**Kick-off: low upholstered stool**

Our home-furnishing customers want a backless wooden stool with a cushioned seat, for one adult. It will serve at a dressing table, as a spare seat at dinner and as a footrest. It gets moved daily, often with one hand, and sat on for short spells. Plan for 600 a year.

What it has to do:

- Suit tables 720 to 760 mm high: the highest point of the unloaded seat is 450 mm above the floor, within 10 mm.
- Stand within 520 x 450 mm of floor, so that it tucks away.
- Weigh no more than 5.5 kg.
- Carry a 90 kg person, and pass the static seat test for domestic seating, 1,300 N downward.
- Take a 400 N horizontal push at seat height, from any side, with the feet held.
- Bear that same 90 kg person standing on anything below the seat that a foot can reach.
- Stay upright when someone sits right on an edge. A vertical load anywhere on the top must not tip it.
- Draw the sitter toward the middle of the seat's length, with no hard fixing felt through the cushion.
- Let a worn cover be replaced with ordinary hand tools, without taking the frame apart.

It lives indoors in heated rooms, on hard floors that are mopped. The wood must not stand in the wet.

We are a general furniture workshop with lathes, upholstery benches, CNC routers, a spray booth, presses, steam-bending gear, panel saws and a small welding bay. Our regular suppliers cover steel tube, textiles, solid timber, springs, sheet materials, foams, moulded plastics, webbing and all common fixings.

Please come back with a layout, the main sizes, how each piece is made, and a check against every line above.

# The design

## What the loads ask of the frame

The seat test puts 1,300 N on the cushion. Shared evenly, that is 325 N at each corner; with the sitter at one end, two corners take about 650 N each.

The sideways push is harder on the joints. With four legs free to turn at the floor and the seat joints about 410 mm up, 400 N x 0.41 m / 4 gives 41 N·m at each leg's top joint. Standing on a low member means 883 N, possibly all at one end of it.

## Feet outside the seat

Vertical legs lose. With 22 mm legs under a 340 mm wide top, the feet would be centred 159 mm from the middle. A load on the edge would act 11 mm outside those centres, with little left to stop the stool tipping. So the side frames lean 4 degrees, and the legs' outer edges splay 3 degrees lengthwise. The glide centres then lie 219.6 mm and 189.4 mm from the middle, beyond the top's 212.5 mm and 170 mm.

The legs taper from 52 mm at the top, where three rail tenons and a corner's load meet, to 31 mm at the foot.

## Two side frames and an H below

Each side frame is two legs, a curved saddle rail and a long stretcher, all 22 mm acacia. Two end rails join the frames at the top, and one cross stretcher joins the long stretchers.

The alternative below is a box of four low stretchers. At the long stretcher's mortise the leg is 34 mm wide and the mortise 26 mm deep. The 8 mm left is too little for another mortise at the same height. Staggering them would need four more mortised joints in place of two laps, and an extra bar. The H avoids both.

Lengthwise, the long stretchers share the push. Each leg carries 100 N over the 334 mm between rail and stretcher, so if its bending reverses halfway, its top joint sees about 100 x 0.334 / 2 = 17 N·m instead of 41. The stretcher's joint also carries the 100 N over its 74 mm above the floor, so it sees 24 N·m. In bending, single 8 mm tenons work at 17 N·m / (8 x 28² / 6 mm³) = 16 MPa above and 24 N·m / (8 x 32² / 6 mm³) = 18 MPa below, and their glue at about 1 MPa. That favours single tenons there; the push test has to confirm them.

## The end-rail joint

Crosswise the end rails take nearly all of the 41 N·m, because the screwed cross stretcher adds almost no stiffness. A 22 mm leg leaves room for only a 17 mm tenon. About the tenon's lower edge, 14 mm from its middle, the pull is 41 / 0.014 = 2.9 kN. One tenon has about 880 mm² of glued cheek, or 3.3 MPa. Twin 6 mm tenons have about 1,800 mm², or 1.6 MPa.

Thicker side frames would allow a longer tenon. At 35 mm they add about 1.8 litres of timber, or 1.3 kg, and take the stool past 5.5 kg. Twin tenons win.

## A low cross bar that goes in last

A glued cross stretcher would have to close together with the leaning frames. Instead it has a 16 mm lap at each end that rises into a notch under the long stretcher and is held by one 4.8 x 38 mm screw. The notch is 41 mm wide for a 38 mm bar, so it goes in after the frame has set.

The price is that a downward step hangs on the screws. With all 883 N at one end, a thread 4.8 mm across and 21 mm long sees 883 / (4.8 x 21) = 8.8 N/mm². The notch also takes about 17 mm of the long stretcher's height. With the ends taken as hinged, 883 N x 394 mm / 4 = 87 N·m. A 42 mm stretcher would keep only 25 mm above the notch. On that height, and 18.6 mm of width beside the pilot hole, that is 45 MPa, roughly half of what I expect acacia to break at. That is too little under a standing person, with the notch in the edge that is pulled. So the long stretchers are 52 mm high: the 35 mm left above the notch works at 87 N·m / (18.6 x 35² / 6 mm³) = 23 MPa, for 0.13 kg more timber.

## A seat that dips and lifts out

The saddle rails' upper edges follow a 1,250 mm radius, and the line dips 18 mm between the legs' top outer corners. That is shallow enough to rout them from straight boards; bending or laminating would add a step for little gain in grain direction.

A flat seat board at the same middle height would lie nearly 18 mm below the saddle's line at its ends, and the foam would have to fill the difference. So the board curves too: three 4 mm plywood sheets, 368 x 290 mm, glued up to 12 mm. Webbing stretched across the rails would tie the upholstery to the frame, which works against re-covering.

The board rests on four 20 mm thick corner blocks, glued and screwed to the rails. Taken as a beam over the 302 mm between its screws, it sees 1,300 x 302 / 4 = 98 N·m, or 14 MPa.

Four M5 x 30 screws rise through the blocks into tee nuts and stop 3 mm below the board's upper face. The nuts go in from above, so the screws pull them into the board, and their prongs keep them from turning. They cannot be reached once the foam is glued on.

On the board lie 25 mm of polyurethane foam and 8 mm of felt. Together they are thicker than the room under the cover, which keeps the fabric taut.

## Making 600 a year

At this volume, sawing, routing and simple fixtures pay; dedicated moulds don't.

- **Legs:** outline and mortises on the CNC router, corners squared by chisel. The mortises must not meet.
- **Saddle rails, end rails and long stretchers:** tenoned lying flat. The end rail's top is ripped at 5.6 degrees to follow the legs' tops.
- **Cross stretcher and blocks:** sawn, routed and drilled.
- **Seat board:** glued in a vacuum bag over a curved form, which allows one direction of curvature only.
- **Foam, felt and dust cover:** cut from slab or roll.
- **Cover:** four flat fabric panels with 10 mm allowances, seamed and topstitched.

The frame's pieces and the blocks are varnished loose, with glue faces masked. Screws, washers, tee nuts, staples and the 22 x 5 mm nylon glides are bought.

## Order of assembly

Both tenons that enter a leg's inner edge are square to that edge, so the leg goes on in one straight push. Glue up two side frames and join them with the end rails. Glue and screw in the blocks, lay in the cross stretcher from below and screw it, then fit the glides.

For the seat, knock the tee nuts into the board and glue on foam and felt. Pull the sewn cover round, staple it beneath and add the dust cover. Drop the seat in and drive its four screws from below.

## Check against the brief

- **Height:** met. The highest point is 453 mm, between the 440 and 460 mm allowed, the middle 444 mm.
- **Floor space:** met, 471 x 401 mm at the feet, inside 520 x 450 mm.
- **Mass:** met by estimate, 4.7 kg against 5.5 kg: 4.32 litres of timber at 0.75 kg/l is 3.2 kg, the board about 0.9 kg, the rest about 0.6 kg. To be weighed. One hand can lift it by a saddle rail, 22 mm thick and open below between the blocks.
- **90 kg and 1,300 N on the seat:** to be tested; the board works at 14 MPa. Whether 25 mm of foam is enough under 90 kg needs a sitting trial.
- **400 N push:** to be tested. The end-rail joints are the weak spot: thin tenons, and only 4 mm of leg outside their mortises. If they give, the side frames must be thicker, at about 0.1 kg per millimetre.
- **Standing on a low member:** to be tested, at the notch and at the lap screws.
- **Tipping:** met, by 7 mm lengthwise and 19 mm crosswise.
- **Centring the sitter:** met. The unloaded cushion is about 9 mm lower in the middle than toward its ends.
- **No hard fixing felt:** screw tips met, at 3 mm below the board's face. The nuts' 1.2 mm flanges lie under about 17 mm of foam, to be tested by sitting.
- **Re-covering:** met. Four screws free the seat, and the cover is stapled. A damaged tee nut, though, means lifting the foam.
- **Wet floors:** met. The glides hold the wood 5 mm up.
- **600 a year:** not shown yet. These processes need no dedicated moulds, but about 12 stools a week have to be set against the hours each takes at the router and the upholstery bench.

design.py (build123d, millimetres) builds the pieces and their assembly, and ends with product, the parts list, where each made piece names the folder of its shop programs. Its other words: bodies: what moves as one, the first standing still; joins: how the copies of a body hold; cables: drawn only; order: each copy with the way it comes from, and how far; carries: the load of its use; yearly: how many are made in a year; spec: the ratings, loads, sizes and flows of such a product.

FILE: design.py
"""Low stool: a mortised hardwood frame with an H-stretcher, and a drop-in padded saddle seat."""
from functools import cache
from math import asin, atan2, cos, degrees, exp, radians, sin, sqrt, tan

from build123d import *


# Frame
WOOD = "acacia"
LENGTH, WIDTH, HEIGHT = 425, 340, 440  # over the frame's top corners
SPLAY, LEAN = 3, 4  # degrees: the legs' outer edges lengthwise, the side frames crosswise
STOCK, END_T = 22, 25  # thickness of the side frames, and of the end rails
EASE = 1  # chamfer on the edges that a hand meets
SADDLE_R, RAIL_H = 1250, 40
LEG_TOP, TAPER = 52, 2.8  # width at the top, degrees
STRETCHER_H, STRETCHER_Z = 52, 48  # its height, and its lower edge above the floor
CROSS_W, CROSS_H, LAP_H, NOTCH_W = 38, 28, 16, 41
GLIDE_D, GLIDE_H = 22, 5

# Joints and fixings
TENON_T, TENON_PLAY, GLUE_ROOM, LAP_PLAY = 8, 0.1, 1, 0.5
RAIL_TENON, END_TENON, STRETCHER_TENON = (28, 22), (28, 17), (32, 25)  # width and length
RAIL_TENON_DROP = 24  # its middle below the leg's top
TWIN_T, TWIN_PITCH, TWIN_AT = 6, 12, 14  # an end rail has twin tenons, their middle so far in from its outer face
RELIEF_R = 2  # the cutter's run-out at a tenon's root
BLOCK_W, BLOCK_T, BLOCK_REACH = 45, 20, 80  # reach: from the frame's corner to the block's long face
REBATE_W, REBATE_DEPTH = 30, 3  # room for the cover's hem and pleats, so that the bare board lies on the block
BLOCK_SCREW_AT, BLOCK_GRIP, HEAD_ROOM, HEAD_ROOM_R = 73, 27, 13, 8  # along the rail, through the block, the notch beside the head
SCREW_D, SCREW_HEAD, BLOCK_SCREW_L, CLEAR_D, PILOT_D, PILOT_DEPTH = 4, 8, 45, 4.5, 2.8, 18
SEAT_SCREW_AT, SEAT_SCREW_HOLE = (150, -112), 6.5  # along the board and across it; the hole leaves room to centre the seat
SEAT_SCREW_D, SEAT_SCREW_L, SEAT_HEAD_D, SEAT_HEAD_H = 5, 30, 9.5, 3.7  # ISO 7045 M5
NUT_L, NUT_FLANGE, NUT_T, NUT_BARREL, NUT_PILOT = 10, 17, 1.2, 6.5, 6.5  # tee nut M5 x 10, knocked in from above
PRONG_L, PRONG_W = 5, 3.5  # its four prongs bite into the board and keep it from turning
LAP_HEAD_D, LAP_HEAD_H, WASHER_D, WASHER_T = 9.1, 4, 15, 1  # a pan head on a large washer, ISO 7093 M5
LAP_SCREW_D, LAP_SCREW_L, WASHER_BORE, LAP_HOLE, LAP_PILOT_D, LAP_PILOT_DEPTH = 4.8, 38, 5.3, 6, 3.4, 21
GLIDE_SCREW_D, GLIDE_SCREW_L, GLIDE_SINK, GLIDE_HOLE, GLIDE_PILOT_D, GLIDE_PILOT_DEPTH = 3, 25, 1.5, 3.2, 2.1, 22

# Seat
PAD_L, PAD_W, PAD_CORNER, PAD_ROUND = 374, 295, 7, 5
PAD_EDGE, PAD_CROWN = 8, 21  # the rim above the board, the crown above the rim
FULL_X, FULL_Y = 10, 4.5  # how square the crown is, lengthwise and crosswise
SEAM_PULL, SEAM_SPREAD = 3, 25  # the taut seams sink into the wadding
STITCH_GAP, THREAD_D = 7, 0.7  # a row of topstitching runs on each side of a seam, through the cloth and its allowance
CLOTH, ALLOWANCE, SEAM_T = 0.8, 10, 1.2  # cotton canvas; each seam is opened, and its two layers pressed flat
TURN_UNDER, HEM, HEM_CORNER = 22, 2.4, 6  # the cloth is turned under the board and folded back on itself
BOARD_L, BOARD_W, BOARD_CORNER = 368, 290, 6  # over 3 mm clear of each rail, for the seams and the corner pleats
BOARD_T, BOARD_PLIES, BOARD_DROP = 12, 3, 4  # glued up from thin plywood; its top lies so far below the saddle
FOAM_L, FOAM_W, FOAM_T = 372, 293, 25  # slab foam, which overhangs the board's edge
FOAM_END_ROUND, FOAM_SIDE_ROUND, FOAM_CREST = (64, 120), (93, 220), 25.5  # its top is rounded off to the rim: width and radius, the arcs' height
WADDING_L, WADDING_W, WADDING_T = 364, 285, 8  # drawn into the foam by as much as the cover squeezes the two
VENT_D, VENT_PITCH = 12, (140, 100)
DUST_T, DUST_INSET, DUST_CLIP = 0.5, 10, 88
STAPLE_CROWN, STAPLE_LEG, STAPLE_T, STAPLE_W = 12.8, 10, 0.65, 0.95  # type 80/10
COVER_STAPLES, DUST_STAPLES = (7, 35, 10, 8, 0.8), (15, 40, 5, 3, 0.2)  # inset, pitch, number along a side and an end, sunk into the cloth

DOWN = (Align.CENTER, Align.CENTER, Align.MAX)
UP = (Align.CENTER, Align.CENTER, Align.MIN)
QUARTER = (Align.MIN, Align.MIN, Align.CENTER)


def rise(x, radius):
    """Height of an arc above its lowest point."""
    return radius - sqrt(radius**2 - x**2)


def meet(a, b, c):
    """The point that three planes share."""
    return a.intersect(b.intersect(c))


def seen_from(origin, place):
    """A place as a plane in the coordinates of the piece that stands at origin."""
    return Plane(origin.inverse() * place)


def mirrored(place):
    """The same place at the stool's other end."""
    p, flip = Plane(place), lambda v: Vector(-v.X, v.Y, v.Z)
    return Plane(flip(p.origin), -flip(p.x_dir), flip(p.z_dir)).location


def pair(place):
    """A place, and the same half a turn round the stool."""
    return [place, Rot(0, 0, 180) * place]


def corners(place):
    return pair(place) + pair(mirrored(place))


def under(along, y, depth):
    """A place on the curved seat, depth below the board's top; its z points down and out."""
    return Pos(0, 0, BOARD_R) * Rot(0, -degrees(along / BOARD_R), 0) * Pos(0, y, -BOARD_R - depth) * Rot(180, 0, 0)


# A rail's x runs along it, y up its face and z outward from the middle of its thickness.
DIP = rise(LENGTH / 2, SADDLE_R)
FRAME = Pos(0, -WIDTH / 2, HEIGHT) * Rot(90 - LEAN, 0, 0) * Pos(0, 0, -STOCK / 2)
END = Pos(LENGTH / 2, 0, HEIGHT - STOCK * sin(radians(LEAN))) * Rot(0, 0, 90) * Rot(90 - SPLAY, 0, 0) * Pos(0, 0, -END_T / 2)
END_BEVEL = degrees(asin((LENGTH - LEG_TOP) / 2 / SADDLE_R)) - SPLAY  # the end rail's top is flush with the legs' tops
RAIL_FACE, END_FACE = Plane(FRAME).offset(-STOCK / 2), Plane(END).offset(-END_T / 2)  # the inner faces
STRETCHER_Y = STRETCHER_H / 2 - (HEIGHT - STRETCHER_Z) / cos(radians(LEAN))
STRETCHER = FRAME * Pos(0, STRETCHER_Y)

# A leg's origin is the top of its inner edge, which runs down -y. Every mortise is square to its face.
IN_FRAME = Pos(LENGTH / 2 - LEG_TOP, rise(LENGTH / 2 - LEG_TOP, SADDLE_R) - DIP) * Rot(0, 0, SPLAY + TAPER)
LEG = FRAME * IN_FRAME
LEG_CORNER = (IN_FRAME.inverse() * Pos(LENGTH / 2, 0)).position
OUTER_EDGE = Pos(LEG_CORNER) * Rot(0, 0, -TAPER)
TOP_EDGE = Rot(0, 0, 90 + degrees(atan2(LEG_CORNER.Y, LEG_CORNER.X)))
FOOT = seen_from(LEG, Pos(0, 0, GLIDE_H))
HEEL, TOE = (meet(FOOT, Plane.XY, edge) for edge in (Plane.YZ, Plane(OUTER_EDGE * Rot(0, 90, 0))))
GLIDE_PILOT = Plane((HEEL + TOE) / 2, FOOT.x_dir, -FOOT.z_dir).location
GLIDE = LEG * GLIDE_PILOT
STRETCHER_DROP = (IN_FRAME.position.Y - STRETCHER_Y) / cos(radians(SPLAY + TAPER))
FREE_EDGES = [(RAIL_H + EASE, STRETCHER_DROP - STRETCHER_H / 2 - EASE), (STRETCHER_DROP + STRETCHER_H / 2 + EASE, HEIGHT)]  # between the joints
RAIL_JOINT, STRETCHER_JOINT = (Plane((0, -drop, 0), (0, 1, 0), (1, 0, 0)).location for drop in (RAIL_TENON_DROP, STRETCHER_DROP))
END_JOINT = OUTER_EDGE * Pos(-TWIN_AT, END_TENON[0] / 2 - RAIL_H / cos(radians(LEAN)), -STOCK / 2) * Rot(0, 0, 90)  # down to the rail's underside
TWIN_JOINTS = [END_JOINT * Pos(0, side * TWIN_PITCH / 2) for side in (1, -1)]
RAIL_SHOULDER = seen_from(FRAME, LEG * RAIL_JOINT)
STRETCHER_SHOULDER = seen_from(STRETCHER, LEG * STRETCHER_JOINT)
END_SHOULDER = Plane(Pos(seen_from(END, LEG * END_JOINT).origin) * Rot(0, 0, -LEAN) * Rot(0, -90, 0) * Rot(0, 0, 90))

# The cross stretcher ends flush with the long stretchers' lower edges, and is screwed up into their notches.
CROSS = Pos(0, 0, STRETCHER_Z)
CROSS_L = WIDTH + 2 * (HEIGHT - STRETCHER_Z) * tan(radians(LEAN))
LAP_SCREW_Y = (CROSS_L - STOCK) / 2 - LAP_H * tan(radians(LEAN))
LAP_SEAT = CROSS * Pos(0, -LAP_SCREW_Y) * Rot(180, 0, 0)
NOTCH = seen_from(STRETCHER, LAP_SEAT * Pos(0, 0, -LAP_H))

# The seat's origin is the middle of the board's top.
SEAT = Pos(0, 0, HEIGHT - DIP - BOARD_DROP)
BOARD_R = SADDLE_R + BOARD_DROP
BOARD_HALF = BOARD_R * asin(BOARD_L / 2 / (BOARD_R + BOARD_T))  # along its curve
BOARD_HOLE = under(*SEAT_SCREW_AT, BOARD_T)
FOAM_END = under(BOARD_R * asin(FOAM_L / 2 / BOARD_R) - FOAM_END_ROUND[0], 0, -FOAM_CREST)  # the crest of a rounded edge; x points outward
FOAM_SIDE = under(0, FOAM_W / 2 - FOAM_SIDE_ROUND[0], -FOAM_CREST) * Rot(0, 0, -90)

# A corner block lies against the board where the seat screw passes; its x runs along the grain and its y toward the frame's corner.
BLOCK_MIDDLE = Plane(SEAT * BOARD_HOLE).offset(BLOCK_T / 2)
BLOCK = Plane(meet(BLOCK_MIDDLE, RAIL_FACE, END_FACE), BLOCK_MIDDLE.x_dir, -BLOCK_MIDDLE.z_dir).location * Rot(0, 0, -135)
BLOCK_SCREWS = [Plane((BLOCK * Rot(0, 0, turn) * Pos(0, -BLOCK_SCREW_AT)).position.project_to_plane(face), z_dir=-face.z_dir).location
                for turn, face in ((45, RAIL_FACE), (-45, END_FACE))]  # where they enter the rails
BLOCK_HEADS = [seen_from(BLOCK, screw).offset(BLOCK_GRIP) for screw in BLOCK_SCREWS]
BLOCK_NOTCHES = [Pos(head.origin.X, head.origin.Y) * Rot(0, 0, 225) * Pos(room) for head, room in zip(BLOCK_HEADS, ((0, -HEAD_ROOM), (-HEAD_ROOM, 0)))]
BLOCK_PAD = Rot(0, 0, 225) * Pos(REBATE_W, REBATE_W)  # the corner of what the rebates leave
BLOCK_HOLE = SEAT * BOARD_HOLE * Pos(0, 0, BLOCK_T)
TEE_NUT = SEAT * BOARD_HOLE * Pos(0, 0, -BOARD_T) * Rot(180, 0, 0)
RAIL_PILOT, END_PILOT = seen_from(FRAME, BLOCK_SCREWS[0]), seen_from(END, BLOCK_SCREWS[1])


def tenon(shoulder, size, thickness=TENON_T, shouldered=(1, -1)):
    """A square tenon with a lead-in at its tip; shouldered: its upper edge, its lower edge."""
    width = size[0] - TENON_PLAY
    with BuildPart() as part:
        with BuildSketch(Plane.XZ):
            Rectangle(width, size[1], align=(Align.CENTER, Align.MIN))
            with Locations(*[(side * width / 2, RELIEF_R) for side in shouldered]):
                Circle(RELIEF_R, mode=Mode.SUBTRACT)
        extrude(amount=(thickness - TENON_PLAY) / 2, both=True)
        chamfer(part.edges().filter_by(Axis.X).group_by(Axis.Z)[-1], EASE)
    return shoulder.location * part.part


MORTISES = [(RAIL_JOINT, RAIL_TENON, TENON_T), (STRETCHER_JOINT, STRETCHER_TENON, TENON_T), *[(joint, END_TENON, TWIN_T) for joint in TWIN_JOINTS]]


@cache
def make_right_leg():
    with BuildPart() as leg:
        with BuildSketch():
            Polygon((0, 0), (0, -HEIGHT), (OUTER_EDGE * Pos(0, -HEIGHT)).position, LEG_CORNER, align=None)
        extrude(amount=STOCK / 2, both=True)
        front = leg.faces().sort_by(Axis.Z)[-1].edges()
        chamfer([front.sort_by(Axis.Y)[-1], front.sort_by(Axis.X)[-1], leg.edges().filter_by(Axis.Z).sort_by(Axis.X)[-1]], EASE)
        stopped = [(Pos(0, -top, side * STOCK / 2), end - top) for top, end in FREE_EDGES for side in (1, -1)]
        stopped += [(OUTER_EDGE * Pos(0, -RAIL_H - EASE, -STOCK / 2), HEIGHT), (TOP_EDGE * Pos(0, EASE, -STOCK / 2), LEG_CORNER.length - END_T + EASE)]
        for start, length in stopped:  # chamfers that stop at the joints
            with BuildSketch(Plane(start * Rot(90, 0, 0))):
                RegularPolygon(EASE, 4)
            extrude(amount=length, mode=Mode.SUBTRACT)
        split(bisect_by=FOOT)
        for joint, (width, length), thickness in MORTISES:
            with Locations(joint):
                Box(width, thickness, length + GLUE_ROOM, align=UP, mode=Mode.SUBTRACT)
        with Locations(GLIDE_PILOT):
            Hole(GLIDE_PILOT_D / 2, GLIDE_PILOT_DEPTH)
    return leg.part


def make_left_leg():
    return mirror(make_right_leg(), Plane.YZ)


def make_saddle_rail():
    with BuildPart() as rail:
        with BuildSketch():
            with Locations((0, SADDLE_R - DIP)):
                Circle(SADDLE_R + RAIL_H)
                Circle(SADDLE_R, mode=Mode.SUBTRACT)
            Rectangle(LENGTH / 2, HEIGHT, align=(Align.MIN, Align.MAX), mode=Mode.INTERSECT)
        extrude(amount=STOCK / 2, both=True)
        chamfer(rail.edges().filter_by(GeomType.CIRCLE), EASE)
        split(bisect_by=RAIL_SHOULDER, keep=Keep.BOTTOM)
        add(tenon(RAIL_SHOULDER, RAIL_TENON))
        with Locations(RAIL_PILOT):
            Hole(PILOT_D / 2, PILOT_DEPTH)
        mirror(about=Plane.YZ)
    return rail.part


END_SECTION = [(END_T / 2, 0), (-END_T / 2, -END_T * tan(radians(END_BEVEL))), (-END_T / 2, -RAIL_H), (END_T / 2, -RAIL_H)]  # outward, up


def make_end_rail():
    with BuildPart() as rail:
        with BuildSketch(Plane.ZY) as section:
            Polygon(*END_SECTION, align=None)
            chamfer(section.vertices(), EASE)
        extrude(amount=WIDTH / 2)
        split(bisect_by=END_SHOULDER, keep=Keep.BOTTOM)
        add(tenon(END_SHOULDER, END_TENON, TWIN_PITCH + TWIN_T, shouldered=(1,)))
        with Locations(END_SHOULDER):
            Box(RAIL_H, TWIN_PITCH - TWIN_T + TENON_PLAY, END_TENON[1], align=UP, mode=Mode.SUBTRACT)
        with Locations(END_PILOT):
            Hole(PILOT_D / 2, PILOT_DEPTH)
        mirror(about=Plane.YZ)
    return rail.part


def make_long_stretcher():
    with BuildPart() as bar:
        Box(LENGTH / 2, STRETCHER_H, STOCK, align=(Align.MIN, Align.CENTER, Align.CENTER))
        chamfer(bar.edges().filter_by(Axis.X), EASE)
        split(bisect_by=STRETCHER_SHOULDER, keep=Keep.BOTTOM)
        add(tenon(STRETCHER_SHOULDER, STRETCHER_TENON))
        mirror(about=Plane.YZ)
        with Locations(NOTCH):
            Box(NOTCH_W, 2 * STOCK, STRETCHER_H, align=UP, mode=Mode.SUBTRACT)
            Hole(LAP_PILOT_D / 2, LAP_PILOT_DEPTH)
    return bar.part


def lap_shoulder(z):
    """From the cross stretcher's middle to its leaning shoulder, z above its underside."""
    return CROSS_L / 2 - STOCK / cos(radians(LEAN)) - z * tan(radians(LEAN)) - LAP_PLAY


def make_cross_stretcher():
    with BuildPart() as bar:
        Box(CROSS_W, CROSS_L, CROSS_H, align=UP)
        chamfer(bar.edges().filter_by(Axis.Y), EASE)
        with BuildSketch(Plane.YZ):
            Polygon((lap_shoulder(LAP_H), LAP_H), (CROSS_L / 2, LAP_H), (CROSS_L / 2, CROSS_H), (lap_shoulder(CROSS_H), CROSS_H), align=None)
            mirror(about=Plane.YZ)
        extrude(amount=CROSS_W, both=True, mode=Mode.SUBTRACT)
        with Locations((0, LAP_SCREW_Y), (0, -LAP_SCREW_Y)):
            Hole(LAP_HOLE / 2)
    return bar.part


@cache
def make_right_block():
    with BuildPart() as block:
        with BuildSketch() as plan:
            with Locations((0, BLOCK_W / 2 - BLOCK_REACH)):
                Rectangle(3 * BLOCK_REACH, BLOCK_W)
            with Locations(*BLOCK_NOTCHES):
                RectangleRounded(BLOCK_REACH, BLOCK_REACH, HEAD_ROOM_R, align=Align.MIN, mode=Mode.SUBTRACT)
        extrude(amount=BLOCK_T / 2, both=True)
        with BuildSketch(Plane.XY.offset(BLOCK_T / 2)):
            add(plan.sketch)
            with Locations(BLOCK_PAD):
                Rectangle(BLOCK_REACH, BLOCK_REACH, align=Align.MIN, mode=Mode.SUBTRACT)
        extrude(amount=-REBATE_DEPTH, mode=Mode.SUBTRACT)
        for screw in BLOCK_SCREWS:
            split(bisect_by=seen_from(BLOCK, screw))
        with Locations(*BLOCK_HEADS):
            CounterSinkHole(CLEAR_D / 2, SCREW_HEAD / 2, BLOCK_REACH, 90)
        with Locations(seen_from(BLOCK, BLOCK_HOLE)):
            Hole(SEAT_SCREW_HOLE / 2)
    return block.part


def make_left_block():
    return mirror(make_right_block(), Plane.YZ)


def layer(plan, depth, thickness):
    """A sheet of that outline, bent to the seat's curve, depth below the board's top."""
    with BuildPart() as sheet:
        with BuildSketch(Plane.XZ):
            with Locations((0, BOARD_R)):
                Circle(BOARD_R + depth + thickness)
                Circle(BOARD_R + depth, mode=Mode.SUBTRACT)
        extrude(amount=WIDTH, both=True)
        extrude(plan, amount=100, both=True, mode=Mode.INTERSECT)
    return sheet.part


def make_seat_board():
    with BuildSketch() as plan:
        RectangleRounded(BOARD_L, BOARD_W, BOARD_CORNER)
        with GridLocations(*VENT_PITCH, 2, 2):
            Circle(VENT_D / 2, mode=Mode.SUBTRACT)
    with BuildPart() as board:
        add(layer(plan.sketch, 0, BOARD_T))
        chamfer(board.faces().sort_by(SortBy.AREA)[-2:].sort_by(Axis.Z)[0].outer_wire().edges(), EASE)  # the cloth is pulled round this edge
        with Locations(*corners(BOARD_HOLE)):
            Hole(NUT_PILOT / 2)
    return board.part


def foam_waste(crest, width, radius):
    with BuildSketch(Plane(crest * Rot(-90, 0, 0))) as waste:
        Rectangle(width + 3, 2 * FOAM_T, align=(Align.MIN, Align.CENTER))
        Circle(radius, align=(Align.CENTER, Align.MAX), mode=Mode.SUBTRACT)
    return waste.sketch


def make_foam():
    plan, end, side = RectangleRounded(FOAM_L, FOAM_W, BOARD_CORNER), foam_waste(FOAM_END, *FOAM_END_ROUND), foam_waste(FOAM_SIDE, *FOAM_SIDE_ROUND)
    with BuildPart() as foam:
        add(layer(plan, -FOAM_T, FOAM_T))
        for turn in pair(Pos()):
            extrude(turn * end, amount=WIDTH, both=True, mode=Mode.SUBTRACT)
            revolve(turn * side, Axis((0, 0, BOARD_R), (0, 1, 0)), mode=Mode.SUBTRACT)
    return foam.part


def crown(x, y):
    """Height of the cloth above the seat's origin, over one quarter of the pad."""
    dome = (1 - abs(2 * x / PAD_L) ** FULL_X) * (1 - abs(2 * y / PAD_W) ** FULL_Y)
    slack = (1 - exp(-x / SEAM_SPREAD)) * (1 - exp(-y / SEAM_SPREAD) / 2)  # the short seam pulls twice as deep as the long one
    return rise(x, BOARD_R) + PAD_EDGE + dome * (PAD_CROWN - SEAM_PULL * (1 - slack))


def above_crown(inset):
    """The room over one quarter of the pad, from inset under the cloth's face upward."""
    steps = [sin(radians(a)) for a in range(0, 76, 5)]  # closer toward the rim
    xs, ys = ([(half + 6) * s / steps[-1] - 3 for s in steps] for half in (PAD_L / 2, PAD_W / 2))
    normal = lambda x, y: Vector(crown(x, y) - crown(x + 0.1, y), crown(x, y) - crown(x, y + 0.1), 0.1).normalized()
    top = Face.make_surface_from_array_of_points([[Vector(x, y, crown(x, y)) - normal(x, y) * inset for x in xs] for y in ys])
    return Solid.extrude(top, (0, 0, 120))


def make_wadding():
    with BuildPart() as wadding:
        Box(WADDING_L / 2, WADDING_W / 2, 100, align=QUARTER)
        add(above_crown(CLOTH + WADDING_T), mode=Mode.INTERSECT)
        add(above_crown(CLOTH), mode=Mode.SUBTRACT)
        mirror(about=Plane.YZ)
        mirror(about=Plane.XZ)
    return wadding.part


def rim(face):
    """The edges of a quarter's face that are not seams."""
    return [e for e in face.edges() if min(e.center().X, e.center().Y) > 1]


@cache
def quarter_pad(inset, depth):
    """A quarter of the upholstered seat, inset under the cloth's face, down to depth below the board's top."""
    with BuildPart() as pad:
        with BuildSketch(Plane.XY.offset(-depth)) as plan:
            Rectangle(PAD_L / 2 - inset, PAD_W / 2 - inset, align=Align.MIN)
            fillet(plan.vertices().sort_by(Axis((0, 0, 0), (1, 1, 0)))[-1], PAD_CORNER - inset)
        extrude(amount=100)
        add(above_crown(inset), mode=Mode.SUBTRACT)
        fillet(rim(pad.faces().filter_by(GeomType.BSPLINE)[0]), PAD_ROUND - inset)
        with Locations((0, 0, BOARD_R)):
            Cylinder(BOARD_R + depth, 2 * PAD_W, rotation=(90, 0, 0), mode=Mode.INTERSECT)
    return pad.part


def hem(reach, corner, depth, thickness):
    """A band under the board that reaches so far in from the pad's sides, and is round at its inner edge."""
    with BuildSketch() as plan:
        Rectangle(LENGTH, WIDTH)
        RectangleRounded(PAD_L - 2 * reach, PAD_W - 2 * reach, corner, mode=Mode.SUBTRACT)
    with BuildPart() as band:
        add(layer(plan.sketch, depth, thickness))
        fillet([e for f in band.faces().sort_by(SortBy.AREA)[-2:] for e in f.inner_wires()[0].edges()], 0.48 * thickness)
    return band.part

@cache
def make_right_panel():
    outside = Rectangle(LENGTH, WIDTH) - RectangleRounded(PAD_L - 2 * CLOTH, PAD_W - 2 * CLOTH, PAD_CORNER - CLOTH)
    with BuildPart() as single:  # the room under the cloth, clear of the seams
        add(quarter_pad(CLOTH, BOARD_T + HEM))
        for seam in (Plane.YZ, Plane.ZX):
            split(bisect_by=seam.offset(ALLOWANCE))
    with BuildPart() as top:
        add(quarter_pad(0, BOARD_T + CLOTH))
        add(single.part, mode=Mode.SUBTRACT)
        add(quarter_pad(SEAM_T, BOARD_T + HEM), mode=Mode.SUBTRACT)  # leaves the allowances, folded back under the panel
    with BuildPart() as panel:
        add(hem(TURN_UNDER, HEM_CORNER, BOARD_T, HEM))
        add(hem(TURN_UNDER - CLOTH, HEM_CORNER + CLOTH, BOARD_T + CLOTH, HEM - 2 * CLOTH), mode=Mode.SUBTRACT)  # between its two layers
        add(layer(outside, 0, BOARD_T + HEM / 2), mode=Mode.SUBTRACT)  # the upper layer turns up the board's edge
        Box(PAD_L / 2, PAD_W / 2, 100, align=QUARTER, mode=Mode.INTERSECT)
        add(top.part)
    return panel.part


def make_left_panel():
    return mirror(make_right_panel(), Plane.YZ)


def make_dust_cover():
    with BuildSketch() as plan:
        Rectangle(BOARD_L - 2 * DUST_INSET, BOARD_W - 2 * DUST_INSET)
        chamfer(plan.vertices(), DUST_CLIP)
    return layer(plan.sketch, BOARD_T + HEM, DUST_T)


def make_glide():
    with BuildPart() as glide:
        Cylinder(GLIDE_D / 2, GLIDE_H, align=UP)
        fillet(glide.edges().sort_by(Axis.Z)[-1], GLIDE_H / 2)
        with Locations((0, 0, GLIDE_H)):
            CounterSinkHole(GLIDE_HOLE / 2, GLIDE_SCREW_D + GLIDE_SINK, GLIDE_H, 90)
    return glide.part


def make_screw(d, length):
    r, head = d / 2, d
    with BuildPart() as screw:
        with BuildSketch(Plane.XZ):
            Polygon((0, 0), (0, -length), (r, 1.2 * d - length), (r, r - head), (head, 0), align=None)
        revolve(axis=Axis.Z)
    return screw.part


def make_pan_screw(d, length, head_d, head_h, point):
    with BuildPart() as screw:
        Cylinder(head_d / 2, head_h, align=UP)
        fillet(screw.edges().sort_by(Axis.Z)[-1], head_h / 2)
        Cylinder(d / 2, length, align=DOWN)
        chamfer(screw.edges().sort_by(Axis.Z)[0], point)
        with Locations((0, 0, head_h)), PolarLocations(0, 2, angular_range=180):  # cross recess
            Box(d, 1, head_h, mode=Mode.SUBTRACT)
    return screw.part


def make_tee_nut():
    r, root = NUT_FLANGE / 2, NUT_FLANGE / 2 - PRONG_W
    with BuildPart() as prong:
        with BuildSketch(Plane.XZ):
            Polygon((root, NUT_T), (root, 0), (r - 0.8, -PRONG_L), (r - 0.3, 0), (r - 0.3, NUT_T), align=None)
        extrude(amount=NUT_T)
    with BuildPart() as nut:
        with BuildSketch():
            Circle(r)
            with PolarLocations(0, 4):  # where the prongs are cut out of the flange
                Polygon((root, 0), (r + 1.5, 0), (r, PRONG_L), align=None, mode=Mode.SUBTRACT)
        extrude(amount=NUT_T)
        with PolarLocations(0, 4):
            add(prong.part)
        Cylinder(NUT_BARREL / 2, NUT_L - NUT_T, align=DOWN)
        Hole(SEAT_SCREW_D / 2)
    return nut.part


def make_washer():
    with BuildPart() as washer:
        Cylinder(WASHER_D / 2, WASHER_T, align=UP)
        Hole(WASHER_BORE / 2)
    return washer.part


def make_staple():
    with BuildPart() as staple:
        with Locations((0, 0, STAPLE_T)):
            Box(STAPLE_CROWN, STAPLE_W, STAPLE_LEG, align=DOWN)
        Box(STAPLE_CROWN - 2 * STAPLE_T, STAPLE_W, STAPLE_LEG, align=DOWN, mode=Mode.SUBTRACT)
    return staple.part


def staple_row(inset, pitch, along_side, along_end, sink, depth):
    spread = lambda n: [(k - (n - 1) / 2) * pitch for k in range(n)]
    return ([under(x, side * (BOARD_W / 2 - inset), depth - sink) for side in (1, -1) for x in spread(along_side)]
            + [under(side * (BOARD_HALF - inset), y, depth - sink) * Rot(0, 0, 90) for side in (1, -1) for y in spread(along_end)])


def topstitching(half, spot):
    """A row of thread over the pad from rail to rail; spot gives x and y for a place along it."""
    def on_pad(s):
        x, y = spot(s)
        return SEAT.position + (x, y, crown(abs(x), abs(y)) + THREAD_D / 4)
    row = [(half - PAD_ROUND) * sin(radians(a)) for a in range(-90, 91, 18)]
    run = [(on_pad(s), (on_pad(s + 1) - on_pad(s - 1)).normalized()) for s in row]
    first, last = ((on_pad(side * half) - (0, 0, PAD_ROUND), Vector(0, 0, -side)) for side in (-1, 1))
    return {"d": THREAD_D, "finish": "#6b564a thread", "through": [["stool", tuple(p), tuple(v)] for p, v in (first, *run, last)]}


COVER_ROW, DUST_ROW = staple_row(*COVER_STAPLES, BOARD_T + HEM), staple_row(*DUST_STAPLES, BOARD_T + HEM + DUST_T)

if __name__ == "__main__":
    staple, block_screw = make_staple(), make_screw(SCREW_D, BLOCK_SCREW_L)
    lap_screw = make_pan_screw(LAP_SCREW_D, LAP_SCREW_L, LAP_HEAD_D, LAP_HEAD_H, 2)
    seat_screw = make_pan_screw(SEAT_SCREW_D, SEAT_SCREW_L, SEAT_HEAD_D, SEAT_HEAD_H, 0.6)
    assembly = Compound(children=[
        *[p * make_right_leg() for p in pair(LEG)],  # Right leg
        *[p * make_left_leg() for p in pair(mirrored(LEG))],  # Left leg
        *[p * make_saddle_rail() for p in pair(FRAME)],  # Saddle rail
        *[p * make_end_rail() for p in pair(END)],  # End rail
        *[p * make_long_stretcher() for p in pair(STRETCHER)],  # Long stretcher
        CROSS * make_cross_stretcher(),  # Cross stretcher-1
        *[p * make_washer() for p in pair(LAP_SEAT) + corners(BLOCK_HOLE)],  # Washer
        *[p * lap_screw for p in pair(LAP_SEAT * Pos(0, 0, WASHER_T))],  # Lap screw
        *[p * make_right_block() for p in pair(BLOCK)],  # Right block
        *[p * make_left_block() for p in pair(mirrored(BLOCK))],  # Left block
        *[p * block_screw for screw in BLOCK_SCREWS for p in corners(screw * Pos(0, 0, BLOCK_GRIP))],  # Block screw
        *[p * make_glide() for p in corners(GLIDE)],  # Glide
        *[p * make_screw(GLIDE_SCREW_D, GLIDE_SCREW_L) for p in corners(GLIDE * Pos(0, 0, GLIDE_H - GLIDE_SINK))],  # Glide screw
        SEAT * make_seat_board(),  # Seat board-1
        *[p * make_tee_nut() for p in corners(TEE_NUT)],  # Tee nut
        SEAT * make_foam(),  # Foam-1
        SEAT * make_wadding(),  # Wadding-1
        *[p * make_right_panel() for p in pair(SEAT)],  # Right cover panel
        *[p * make_left_panel() for p in pair(SEAT)],  # Left cover panel
        SEAT * make_dust_cover(),  # Dust cover-1
        *[SEAT * p * staple for p in COVER_ROW + DUST_ROW],  # Staple
        *[p * seat_screw for p in corners(BLOCK_HOLE * Pos(0, 0, WASHER_T))],  # Seat screw
    ])


def put(names, way, travel=40):
    return {"put": names, "from": tuple(way), "travel": travel}


def copies(name, count, after=0):
    return [f"{name}-{after + k + 1}" for k in range(count)]


def side_frame(n):
    right, left = (Plane(pair(joint)[n - 1]).z_dir for joint in (LEG * RAIL_JOINT, mirrored(LEG * RAIL_JOINT)))
    return {"group": f"side frame {n}", "steps": [
        {"put": [f"Right leg-{n}"]}, put([f"Saddle rail-{n}", f"Long stretcher-{n}"], -right), put([f"Left leg-{n}"], left)]}


def made(names, material, finish):
    return {name: {"folder": name.lower().replace(" ", "_"), "material": material, "finish": finish} for name in names}


LEGS, BLOCKS = (copies(f"Right {kind}", 2) + copies(f"Left {kind}", 2) for kind in ("leg", "block"))
RAILS_AT = [(1, 1), (2, 2), (1, 2), (2, 1)]  # the side frame and the end rail at each corner
PANELS = ["Right cover panel-1", "Left cover panel-1", "Right cover panel-2", "Left cover panel-2"]
ABOVE, BELOW = (0, 0, 1), (0, 0, -1)

product = {
    "name": "Low stool with a padded saddle seat",
    "yearly": 600,
    "pieces": {
        **made(["Right leg", "Left leg", "Saddle rail", "End rail", "Long stretcher", "Cross stretcher", "Right block", "Left block"], WOOD, f"#b3a27c {WOOD}"),
        **made(["Seat board"], "plywood", "plywood"),
        **made(["Foam"], "foam", "#e8dfb8 foam"),
        **made(["Wadding"], "felt", "white felt"),
        **made(["Right cover panel", "Left cover panel"], "fabric", "#c8c0b4 fabric"),
        **made(["Dust cover"], "fabric", "black fabric"),
        "Glide": {"bought": "screw-on furniture glide 22 x 5, countersunk", "material": "PA6", "finish": "#303030 plastic", "grams": 2},
        "Glide screw": {"bought": f"WOOD {GLIDE_SCREW_D}x{GLIDE_SCREW_L}"},
        "Lap screw": {"bought": "pan-head wood screw No. 10 x 1 1/2 in (4.8 x 38), black", "material": "zinc steel", "finish": "blackened steel", "grams": 5,
                      "threads": [{"male": True, "d": LAP_SCREW_D, "pitch": -2, "from": [0, 0, 0], "to": [0, 0, -LAP_SCREW_L]}]},
        "Washer": {"bought": "large washer ISO7093 M5, 15 x 1, black zinc", "material": "zinc steel", "finish": "blackened steel", "grams": 1.2},
        "Block screw": {"bought": f"WOOD {SCREW_D}x{BLOCK_SCREW_L}"},
        "Seat screw": {"bought": f"ISO7045 M{SEAT_SCREW_D}x{SEAT_SCREW_L}"},
        "Tee nut": {"bought": "tee nut M5 x 10, four prongs, steel", "material": "mild steel", "finish": "zinc steel", "grams": 3,
                    "threads": [{"male": False, "d": SEAT_SCREW_D, "pitch": 0.8, "from": [0, 0, NUT_T - NUT_L], "to": [0, 0, NUT_T]}]},
        "Staple": {"bought": "staple 80/10, crown 12.8 x leg 10, upholstery", "material": "zinc steel", "finish": "zinc steel", "grams": 0.15},
    },
    "bodies": {"stool": ["Right leg-1"]},
    "joins": [
        *[[leg, rail, "glue"] for leg, (s, e) in zip(LEGS, RAILS_AT) for rail in (f"Saddle rail-{s}", f"Long stretcher-{s}", f"End rail-{e}")],
        *[[block, rail, "glue"] for block, (s, e) in zip(BLOCKS, RAILS_AT) for rail in (f"Saddle rail-{s}", f"End rail-{e}")],
        *[[nut, "Seat board-1", "press"] for nut in copies("Tee nut", 4)],
        ["Foam-1", "Seat board-1", "glue"], ["Wadding-1", "Foam-1", "glue"],
        *[[PANELS[k - 1], PANELS[k], "sew"] for k in range(4)],  # sewn flat, fold to fold, and topstitched
    ],
    "cables": [row for off in (-STITCH_GAP / 2, STITCH_GAP / 2)
               for row in (topstitching(PAD_L / 2, lambda s: (s, off)), topstitching(PAD_W / 2, lambda s: (off, s)))],
    "order": [
        side_frame(1), side_frame(2),
        {"put": ["@side frame 1"]},
        put(copies("End rail", 2), -Plane(FRAME).z_dir),
        put(["@side frame 2"], Plane(pair(FRAME)[1]).z_dir),
        *[put([block], -Plane(p).y_dir, 60) for block, p in zip(BLOCKS, corners(BLOCK))],
        *[put([screw], Plane(p).z_dir, 60) for screw, p in zip(copies("Block screw", 8), corners(BLOCK_SCREWS[0]) + corners(BLOCK_SCREWS[1]))],
        put(["Cross stretcher-1"], BELOW), put(copies("Washer", 2), BELOW), put(copies("Lap screw", 2), BELOW),
        put(copies("Glide", 4), BELOW), put(copies("Glide screw", 4), BELOW),
        {"group": "cover", "steps": [{"put": PANELS[:1]}, *[put([panel], ABOVE, 70) for panel in PANELS[1:]]]},
        {"group": "seat", "steps": [
            {"put": ["Seat board-1"]}, *[put([nut], Plane(p).z_dir) for nut, p in zip(copies("Tee nut", 4), corners(TEE_NUT))],
            put(["Foam-1"], ABOVE), put(["Wadding-1"], ABOVE, 60), put(["@cover"], ABOVE, 90), put(copies("Staple", len(COVER_ROW)), BELOW),
            put(["Dust cover-1"], BELOW), put(copies("Staple", len(DUST_ROW), len(COVER_ROW)), BELOW)]},
        put(["@seat"], ABOVE, 60),
        *[put([name], Plane(p).z_dir) for name, p in zip(copies("Washer", 4, 2) + copies("Seat screw", 4), 2 * corners(BLOCK_HOLE))],
    ],
    "carries": [{"on": PANELS, "newtons": 883}],  # rated for 90 kg
    "spec": {"size": [None, None, 450], "loads": [
        {"on": "Seat board-1", "newtons": 1300, "way": BELOW, "at": tuple(SEAT.position)},  # the static test for domestic seating
        {"on": "Saddle rail-1", "newtons": 400, "way": (0, 1, 0)},  # a sitter pushes back
        {"on": "End rail-1", "newtons": 400, "way": (-1, 0, 0)},  # or sideways
        {"on": "Cross stretcher-1", "newtons": 883, "way": BELOW},  # or steps on a stretcher
        {"on": "Long stretcher-1", "newtons": 883, "way": BELOW}]},
}
